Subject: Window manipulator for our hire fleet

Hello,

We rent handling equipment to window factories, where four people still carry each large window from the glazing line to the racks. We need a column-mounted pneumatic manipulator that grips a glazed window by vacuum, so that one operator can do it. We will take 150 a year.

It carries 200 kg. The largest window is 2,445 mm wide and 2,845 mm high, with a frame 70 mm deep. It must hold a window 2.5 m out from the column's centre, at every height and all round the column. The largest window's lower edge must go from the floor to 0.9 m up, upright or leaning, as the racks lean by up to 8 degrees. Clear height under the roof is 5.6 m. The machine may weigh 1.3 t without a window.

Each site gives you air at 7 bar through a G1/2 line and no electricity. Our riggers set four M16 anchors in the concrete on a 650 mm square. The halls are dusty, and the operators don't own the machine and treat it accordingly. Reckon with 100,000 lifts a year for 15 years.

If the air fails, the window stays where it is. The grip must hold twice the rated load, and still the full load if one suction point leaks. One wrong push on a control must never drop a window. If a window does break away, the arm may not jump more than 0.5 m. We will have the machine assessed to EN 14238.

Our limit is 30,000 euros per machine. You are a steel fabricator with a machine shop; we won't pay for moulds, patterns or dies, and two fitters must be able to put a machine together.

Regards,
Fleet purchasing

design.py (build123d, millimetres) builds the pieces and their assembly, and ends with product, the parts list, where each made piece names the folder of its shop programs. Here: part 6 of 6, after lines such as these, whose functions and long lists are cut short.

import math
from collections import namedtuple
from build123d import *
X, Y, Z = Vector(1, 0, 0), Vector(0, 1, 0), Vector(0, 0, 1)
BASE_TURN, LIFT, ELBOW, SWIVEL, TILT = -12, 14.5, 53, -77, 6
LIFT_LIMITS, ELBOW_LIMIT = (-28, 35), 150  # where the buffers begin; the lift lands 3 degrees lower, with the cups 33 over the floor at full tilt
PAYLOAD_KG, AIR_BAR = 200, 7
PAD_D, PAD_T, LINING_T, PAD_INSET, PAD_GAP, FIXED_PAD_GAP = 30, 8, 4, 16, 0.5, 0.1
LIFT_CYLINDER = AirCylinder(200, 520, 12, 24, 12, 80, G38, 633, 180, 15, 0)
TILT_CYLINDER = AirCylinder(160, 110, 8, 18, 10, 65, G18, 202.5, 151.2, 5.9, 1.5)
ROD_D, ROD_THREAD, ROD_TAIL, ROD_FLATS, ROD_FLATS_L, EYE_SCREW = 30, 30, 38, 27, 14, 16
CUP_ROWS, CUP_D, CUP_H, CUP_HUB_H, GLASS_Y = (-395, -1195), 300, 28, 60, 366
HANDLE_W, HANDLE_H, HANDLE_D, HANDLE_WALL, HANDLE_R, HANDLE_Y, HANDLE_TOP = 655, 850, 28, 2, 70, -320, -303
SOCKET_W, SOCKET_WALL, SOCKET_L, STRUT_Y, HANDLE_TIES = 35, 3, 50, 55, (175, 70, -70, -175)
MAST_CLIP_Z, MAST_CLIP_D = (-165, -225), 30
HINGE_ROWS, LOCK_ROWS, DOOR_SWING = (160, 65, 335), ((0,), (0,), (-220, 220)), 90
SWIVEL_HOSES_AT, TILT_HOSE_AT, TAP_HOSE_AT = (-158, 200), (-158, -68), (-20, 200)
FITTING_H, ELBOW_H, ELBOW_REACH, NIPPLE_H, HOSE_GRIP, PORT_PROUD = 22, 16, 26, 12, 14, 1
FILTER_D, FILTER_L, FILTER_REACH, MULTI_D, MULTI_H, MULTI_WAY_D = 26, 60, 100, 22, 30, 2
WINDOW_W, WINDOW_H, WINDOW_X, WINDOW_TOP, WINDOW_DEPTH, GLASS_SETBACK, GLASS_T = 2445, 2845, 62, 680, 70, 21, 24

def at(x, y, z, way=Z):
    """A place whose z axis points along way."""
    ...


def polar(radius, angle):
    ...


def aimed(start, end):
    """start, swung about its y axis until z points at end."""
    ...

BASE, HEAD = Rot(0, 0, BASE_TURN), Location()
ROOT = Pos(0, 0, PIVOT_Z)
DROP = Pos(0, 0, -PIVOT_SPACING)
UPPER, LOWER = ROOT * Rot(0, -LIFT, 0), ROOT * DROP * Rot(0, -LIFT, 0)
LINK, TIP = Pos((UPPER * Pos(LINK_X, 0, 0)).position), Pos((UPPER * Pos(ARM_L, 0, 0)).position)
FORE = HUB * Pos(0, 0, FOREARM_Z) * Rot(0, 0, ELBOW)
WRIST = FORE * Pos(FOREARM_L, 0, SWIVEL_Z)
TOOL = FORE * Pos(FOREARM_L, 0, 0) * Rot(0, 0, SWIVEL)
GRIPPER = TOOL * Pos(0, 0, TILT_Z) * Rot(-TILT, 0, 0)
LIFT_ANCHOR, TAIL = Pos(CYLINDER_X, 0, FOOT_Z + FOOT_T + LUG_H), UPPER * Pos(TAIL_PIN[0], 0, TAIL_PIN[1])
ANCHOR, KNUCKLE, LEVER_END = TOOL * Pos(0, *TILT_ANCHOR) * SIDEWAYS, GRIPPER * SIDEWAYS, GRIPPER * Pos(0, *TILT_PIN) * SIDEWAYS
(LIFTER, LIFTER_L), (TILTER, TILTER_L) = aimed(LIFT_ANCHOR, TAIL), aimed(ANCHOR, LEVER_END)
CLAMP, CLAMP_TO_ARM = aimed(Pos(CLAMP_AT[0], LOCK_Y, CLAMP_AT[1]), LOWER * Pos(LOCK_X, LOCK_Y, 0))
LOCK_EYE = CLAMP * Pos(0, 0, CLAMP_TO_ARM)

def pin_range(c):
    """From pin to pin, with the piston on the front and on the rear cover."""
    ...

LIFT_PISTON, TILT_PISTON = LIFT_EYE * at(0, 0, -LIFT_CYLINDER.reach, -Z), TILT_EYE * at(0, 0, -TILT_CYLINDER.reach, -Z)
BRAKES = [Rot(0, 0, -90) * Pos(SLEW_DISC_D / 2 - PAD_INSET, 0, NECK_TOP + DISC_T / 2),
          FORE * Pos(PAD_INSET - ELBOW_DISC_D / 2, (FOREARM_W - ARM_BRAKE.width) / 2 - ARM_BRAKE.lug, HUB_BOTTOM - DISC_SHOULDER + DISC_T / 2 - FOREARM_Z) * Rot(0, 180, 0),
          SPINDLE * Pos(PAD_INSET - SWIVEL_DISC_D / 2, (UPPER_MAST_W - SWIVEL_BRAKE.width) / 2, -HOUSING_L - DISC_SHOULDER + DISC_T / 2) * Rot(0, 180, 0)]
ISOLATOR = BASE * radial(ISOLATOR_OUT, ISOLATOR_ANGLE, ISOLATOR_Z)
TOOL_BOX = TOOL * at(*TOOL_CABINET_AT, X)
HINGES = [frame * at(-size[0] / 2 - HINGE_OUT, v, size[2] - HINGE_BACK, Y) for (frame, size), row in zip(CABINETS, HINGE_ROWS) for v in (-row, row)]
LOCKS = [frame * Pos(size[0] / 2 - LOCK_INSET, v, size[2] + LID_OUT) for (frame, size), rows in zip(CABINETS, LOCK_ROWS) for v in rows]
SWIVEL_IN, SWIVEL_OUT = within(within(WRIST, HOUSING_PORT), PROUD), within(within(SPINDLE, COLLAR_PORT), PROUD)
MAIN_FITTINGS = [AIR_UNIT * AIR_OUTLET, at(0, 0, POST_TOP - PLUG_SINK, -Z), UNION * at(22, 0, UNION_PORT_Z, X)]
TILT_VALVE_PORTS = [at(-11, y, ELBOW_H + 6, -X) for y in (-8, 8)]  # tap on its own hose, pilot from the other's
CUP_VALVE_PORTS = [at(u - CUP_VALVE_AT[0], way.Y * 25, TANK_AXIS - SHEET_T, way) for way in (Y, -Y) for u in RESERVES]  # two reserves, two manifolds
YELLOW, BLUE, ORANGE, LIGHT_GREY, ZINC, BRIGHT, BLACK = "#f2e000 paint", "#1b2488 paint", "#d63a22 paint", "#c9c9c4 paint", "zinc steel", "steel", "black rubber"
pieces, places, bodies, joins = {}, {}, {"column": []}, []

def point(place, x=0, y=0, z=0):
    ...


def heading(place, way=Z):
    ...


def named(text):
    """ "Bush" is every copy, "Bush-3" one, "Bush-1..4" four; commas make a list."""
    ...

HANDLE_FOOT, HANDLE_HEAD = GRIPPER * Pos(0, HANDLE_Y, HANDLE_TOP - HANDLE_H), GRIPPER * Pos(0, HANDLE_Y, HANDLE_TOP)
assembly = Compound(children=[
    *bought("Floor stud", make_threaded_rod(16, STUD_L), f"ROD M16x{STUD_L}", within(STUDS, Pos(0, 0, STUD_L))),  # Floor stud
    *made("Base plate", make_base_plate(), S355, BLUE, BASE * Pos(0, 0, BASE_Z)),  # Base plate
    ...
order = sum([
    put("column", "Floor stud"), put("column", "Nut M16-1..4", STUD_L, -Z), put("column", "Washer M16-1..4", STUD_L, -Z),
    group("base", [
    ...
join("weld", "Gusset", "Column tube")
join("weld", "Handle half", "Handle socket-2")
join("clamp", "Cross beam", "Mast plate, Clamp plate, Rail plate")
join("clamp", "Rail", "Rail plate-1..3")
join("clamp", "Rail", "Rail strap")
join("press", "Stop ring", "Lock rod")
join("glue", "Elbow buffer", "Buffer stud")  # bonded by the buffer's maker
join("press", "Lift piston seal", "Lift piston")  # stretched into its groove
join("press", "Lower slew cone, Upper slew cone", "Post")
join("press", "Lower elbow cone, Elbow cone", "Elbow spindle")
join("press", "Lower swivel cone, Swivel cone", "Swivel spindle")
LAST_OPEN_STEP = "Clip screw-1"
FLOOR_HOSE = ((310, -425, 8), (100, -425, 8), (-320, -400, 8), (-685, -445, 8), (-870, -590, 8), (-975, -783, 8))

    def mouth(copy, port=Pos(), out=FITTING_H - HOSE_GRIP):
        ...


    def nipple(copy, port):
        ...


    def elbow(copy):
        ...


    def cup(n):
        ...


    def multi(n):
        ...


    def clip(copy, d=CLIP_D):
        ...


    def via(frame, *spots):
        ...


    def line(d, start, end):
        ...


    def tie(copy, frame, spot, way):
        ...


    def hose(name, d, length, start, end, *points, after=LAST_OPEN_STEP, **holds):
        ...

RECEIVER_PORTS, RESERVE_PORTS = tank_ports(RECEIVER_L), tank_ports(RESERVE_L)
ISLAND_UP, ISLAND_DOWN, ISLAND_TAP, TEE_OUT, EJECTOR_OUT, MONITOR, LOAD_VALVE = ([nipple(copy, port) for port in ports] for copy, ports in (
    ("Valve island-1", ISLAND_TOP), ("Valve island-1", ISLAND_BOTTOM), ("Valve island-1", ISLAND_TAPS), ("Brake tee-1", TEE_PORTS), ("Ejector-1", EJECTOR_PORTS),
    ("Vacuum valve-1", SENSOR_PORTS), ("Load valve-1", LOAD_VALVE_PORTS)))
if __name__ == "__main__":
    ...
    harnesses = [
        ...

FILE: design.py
        *[hose(f"Vacuum {side}", 12, 100, nipple(reserve, RESERVE_PORTS[1]), nipple("Cup valve-1", port)) for side, reserve, port in zip("AB", named("Vacuum reserve"), CUP_VALVE_PORTS)],
        hose("Reserve A", 8, 415, EJECTOR_OUT[2], nipple("Vacuum reserve-1", RESERVE_PORTS[0]), via(TOOL_BOX, (-55, 130, 80), (-35, 260, 72), (5, 300, 70))),
        hose("Reserve B", 8, 495, EJECTOR_OUT[1], nipple("Vacuum reserve-2", RESERVE_PORTS[0]), via(TOOL_BOX, (-85, 150, 95), (-45, 285, 100), (60, 318, 92))),
        hose("Tilt out", 8, 490, ISLAND_UP[0], elbow("Tilt valve-1"), via(TOOL_BOX, (*TILT_HOSE_AT, 0)), via(TOOL, (-60, -130, -860), (-100, -215, -970))),
        hose("Tilt back", 8, 905, ISLAND_DOWN[3], elbow("Tilt valve-2"), via(TOOL, (118, 42, -1190), (90, 70, -1340), (0, 80, -1400), (-95, -20, -1400), (-102, -190, -1330))),
        *[hose(f"Tilt pilot {n}", 6, 110, nipple(f"Tilt valve-{n}", TILT_VALVE_PORTS[0]), nipple(f"Tilt valve-{3 - n}", TILT_VALVE_PORTS[1])) for n in (1, 2)],
        {"name": "Vacuum", "after": LAST_OPEN_STEP,
         "ends": {"side A": nipple("Cup valve-1", CUP_VALVE_PORTS[2]), "side B": nipple("Cup valve-1", CUP_VALVE_PORTS[3]),
                  "upper": elbow("Vacuum elbow-2"), "lower": elbow("Vacuum elbow-3")},
         "holds": {"top": clip("Hose clip-11"), "mast": clip("Hose clip-12")},
         "runs": [["side A", 475, *via(TOOL, (118, 137, -1190), (70, 80, -1320)), "top"], ["side B", 530, *via(TOOL, (118, 227, -1190), (70, 130, -1325)), "top"],
                  {"via": ["top", 60, "mast"], "cover": "spiral"},
                  ["mast", 420, *via(GRIPPER, (25, 35, -420)), "upper"], ["mast", 770, *via(GRIPPER, (-60, 45, -450), (-135, 42, -800)), "lower"]],
         "cables": [line(12, "side A", "upper"), line(12, "side B", "lower")]},
        hose("Cup 1", 12, 615, mouth("Vacuum fitting-1"), cup(1), via(GRIPPER, (-200, 30, -590), (-400, 130, -420))),
        hose("Cup 2", 12, 840, elbow("Vacuum elbow-4"), cup(2), via(GRIPPER, (135, 60, -810), (185, 85, -580), (215, 120, -370), (170, 145, -285))),
        hose("Cup 3", 12, 705, mouth("Vacuum fitting-2"), cup(3), via(GRIPPER, (160, 25, -590), (270, 75, -420), (430, 140, -385))),
        hose("Cup 4", 12, 705, mouth("Vacuum fitting-3"), cup(4), via(GRIPPER, (-180, 30, -960), (-320, 110, -1170), (-440, 145, -1245))),
        hose("Cup 5", 12, 850, elbow("Vacuum elbow-1"), cup(5), via(GRIPPER, (-85, 65, -760), (-130, 80, -950), (-195, 115, -1220), (-155, 145, -1305))),
        hose("Cup 6", 12, 765, mouth("Vacuum fitting-4"), cup(6), via(GRIPPER, (160, 30, -970), (230, 90, -1150), (420, 150, -1220))),
        hose("Regulators", 14, 260, mouth("Multi elbow-1", at(0, 0, MULTI_H, X), ELBOW_REACH - HOSE_GRIP), multi(4), via(GRIPPER, (100, -215, -670))),
        {"name": "Controls", "after": LAST_OPEN_STEP,
         "ends": {**{f"island {n + 1}": end for n, end in enumerate(ISLAND_DOWN[:3])},
                  "left": multi(1), "right": multi(2), "logic": multi(3)},
         "holds": {"upper": clip("Mast clip-1", MAST_CLIP_D), "mast": clip("Mast clip-2", MAST_CLIP_D),
                   **{f"t{n + 1}": tie(f"Handle half-{1 + (x > 0)}", HANDLE_HEAD, (x, 0, HANDLE_D / 2 + 8), -X) for n, x in enumerate(HANDLE_TIES)}},
         "runs": [["island 1", 455, *via(TOOL, (118, -42, -1190)), "upper"], ["island 2", 455, *via(TOOL, (118, -14, -1190)), "upper"], ["island 3", 460, *via(TOOL, (118, 14, -1190)), "upper"],
                  {"via": ["upper", 60, "mast"], "cover": "spiral"},
                  ["mast", 470, *via(GRIPPER, (95, -100, -300), (190, -185, -262), (245, -270, -272)), "t1", 106, "t2", 142, *via(HANDLE_HEAD, (0, 0, 27)), "t3", 106, "t4",
                   200, *via(GRIPPER, (-245, -285, -300)), "left"],
                  ["mast", 412, *via(GRIPPER, (125, -70, -315), (215, -200, -305)), "right"], ["mast", 187, *via(GRIPPER, (72, -78, -296)), "logic"]],
         "cables": [line(14, "island 1", "left"), line(14, "island 2", "logic"), line(14, "island 3", "right")]},
    ]

    # ------------------------------------------------------------ Motion

    def hinge(name, on, moves, place, way=Z, **more):
        return {"name": name, "type": "hinge", "on": on, "moves": moves, "at": point(place), "axis": heading(place, way), **more}

    def slide(*where, **more):
        return {**hinge(*where, **more), "type": "slide"}

    def loop(first, second, place):
        return {"between": [first, second], "at": point(place), "axis": heading(place, Y)}

    def drive(name, c, speed):
        """The pull in N of air on the rod's side of the piston."""
        pull = round(AIR_BAR / 10 * math.pi / 4 * (c.bore ** 2 - ROD_D ** 2), -2)
        return {"joint": f"{name.lower()} stroke", "by": [f"{name} barrel-1", f"{name} piston-1"], "rated": pull, "peak": pull, "speed": speed}

    def flow(inlet, outlet, clear):
        return {"of": "air", "bar": AIR_BAR, "in": point(inlet), "out": point(outlet), "bore": clear}

    LIFT_RANGE, ELBOW_RANGE = [limit - LIFT for limit in LIFT_LIMITS], [-ELBOW_LIMIT - ELBOW, ELBOW_LIMIT - ELBOW]
    LIFT_STROKE = [round(LIFTER_L - aimed(LIFT_ANCHOR, UPPER * Rot(0, -angle, 0) * UPPER.inverse() * TAIL)[1], 1) for angle in LIFT_RANGE]
    TILT_STROKE = [round(TILTER_L - pins, 2) for pins in pin_range(TILT_CYLINDER)]
    DOORS = (("head door", "head"), ("brake door", "head"), ("tool door", "mast"))

    product = {
        "name": "Column-mounted pneumatic manipulator with vacuum tool",
        "yearly": 150,
        "pieces": pieces,
        "bodies": bodies,
        "joins": joins,
        "joints": [
            hinge("slew", "column", "head", HEAD, holds_by="hand"),  # slew, elbow and swivel are pushed by hand and parked by their disc brakes
            hinge("lift", "head", "upper arm", ROOT, -Y),  # between its two limits, by the stroke
            hinge("lower pivot", "head", "lower arm", ROOT * DROP, -Y),
            hinge("level", "upper arm", "elbow bracket", TIP, Y),
            hinge("link", "upper arm", "links", LINK, Y),
            hinge("lift cylinder swing", "head", "lift cylinder", LIFTER, Y),
            slide("lift stroke", "lift cylinder", "lift piston", LIFT_PISTON, range=LIFT_STROKE),
            hinge("clamp swing", "head", "rod clamp", CLAMP, Y),
            slide("lock rod", "rod clamp", "lock rod", CLAMP),
            hinge("elbow", "elbow bracket", "forearm", FORE, range=ELBOW_RANGE, holds_by="hand", after={"swivel": 90 - SWIVEL}),  # a window this wide is turned inward to pass the column
            hinge("swivel", "forearm", "mast", WRIST, holds_by="hand"),
            hinge("tilt", "mast", "gripper", GRIPPER, -X),  # from plumb to 10 degrees, by the stroke
            hinge("tilt cylinder swing", "mast", "tilt cylinder", TILTER, Y),
            slide("tilt stroke", "tilt cylinder", "tilt piston", TILT_PISTON, range=TILT_STROKE),
            *[slide(f"{axis} brake", on, f"{axis} puck", place, -Z, range=[0, PAD_GAP], holds_by="load")  # drawn with the air on, which holds a pad off against its cylinder's spring; the rest of the stroke is for wear
              for axis, on, place in zip(("slew", "elbow", "swivel"), ("head", "forearm", "mast"), BRAKES)],
            hinge("isolator", "column", "isolator knob", ISOLATOR, -Z, range=[0, 90], holds_by="hand"),
            *[hinge(name, on, name, place, -Z, range=[0, DOOR_SWING], holds_by="hand", lifts_off=True) for (name, on), place in zip(DOORS, HINGES[::2])],
            *[hinge(f"lock {n + 1}", DOORS[min(n, 2)][0], f"key {n + 1}", place, holds_by="hand") for n, place in enumerate(LOCKS)],  # drawn unlocked; a quarter turn puts the cam behind its keeper
        ],
        "loops": [loop("lower arm", "elbow bracket", TIP * DROP), loop("lower arm", "links", LINK * DROP), loop("lift piston", "upper arm", TAIL),
                  loop("lock rod", "lower arm", LOCK_EYE), loop("tilt piston", "gripper", LEVER_END)],
        "stops": [*[{"joint": "lift stroke", "at": end, "between": [ring, "Rod clamp-1"]} for end, ring in zip(LIFT_STROKE, named("Stop ring"))],  # the buffers begin here; the piston has 16 more to go at the bottom and 13 at the top
                  *[{"joint": "tilt stroke", "at": end, "between": pair} for end, *pair in zip(TILT_STROKE, named("Tilt bumper"), named("Tilt front cover, Tilt rear cover"))],
                  *[{"joint": "elbow", "at": end, "between": [buffer, "Elbow dog-1"]} for end, buffer in zip(ELBOW_RANGE, named("Elbow buffer"))]],
        "drives": [drive("Lift", LIFT_CYLINDER, 80), drive("Tilt", TILT_CYLINDER, 20)],  # with the power off, valves shut both cylinders and the air in them holds the load
        "tools": [{"on": "Cup pad-2", "at": point(GRIPPER, WINDOW_X, GLASS_Y, sum(CUP_ROWS) / 2), "payload_kg": PAYLOAD_KG}],
        "order": order,
        "harnesses": harnesses,
        "cables": [{"d": 16, "finish": BLACK, "through": [["column", point(BASE, *spot), heading(BASE, -Vector(*polar(1, angle)))] for spot, angle in zip(FLOOR_HOSE, (0, 0, 0, 20, 50, 60))]}],
        "show": [{"move": {"slew": -35, "lift stroke": 95, "elbow": -45, "swivel": 60, "tilt stroke": TILT_STROKE[0]}, "seconds": 2},
                 {"move": {"lift stroke": -95, "tilt stroke": TILT_STROKE[1]}, "seconds": 2.5},
                 {"move": {"slew": 0, "lift stroke": 0, "elbow": 0, "swivel": 0, "tilt stroke": 0}, "seconds": 2}],
        "stands": False,
        "mounted": named("Floor stud"),  # resin anchors, which go on 125 into the concrete and are drawn from the floor up
        "spec": {"grams": 1245000,
                 "loads": [{"in": barrel, "bar": AIR_BAR} for barrel in named("Lift barrel, Tilt barrel")],
                 "flows": [flow(*MAIN_FITTINGS[1:], 6), *[flow(inlet, outlet, 2) for inlet, outlet in zip(SWIVEL_IN, SWIVEL_OUT)]]},
    }
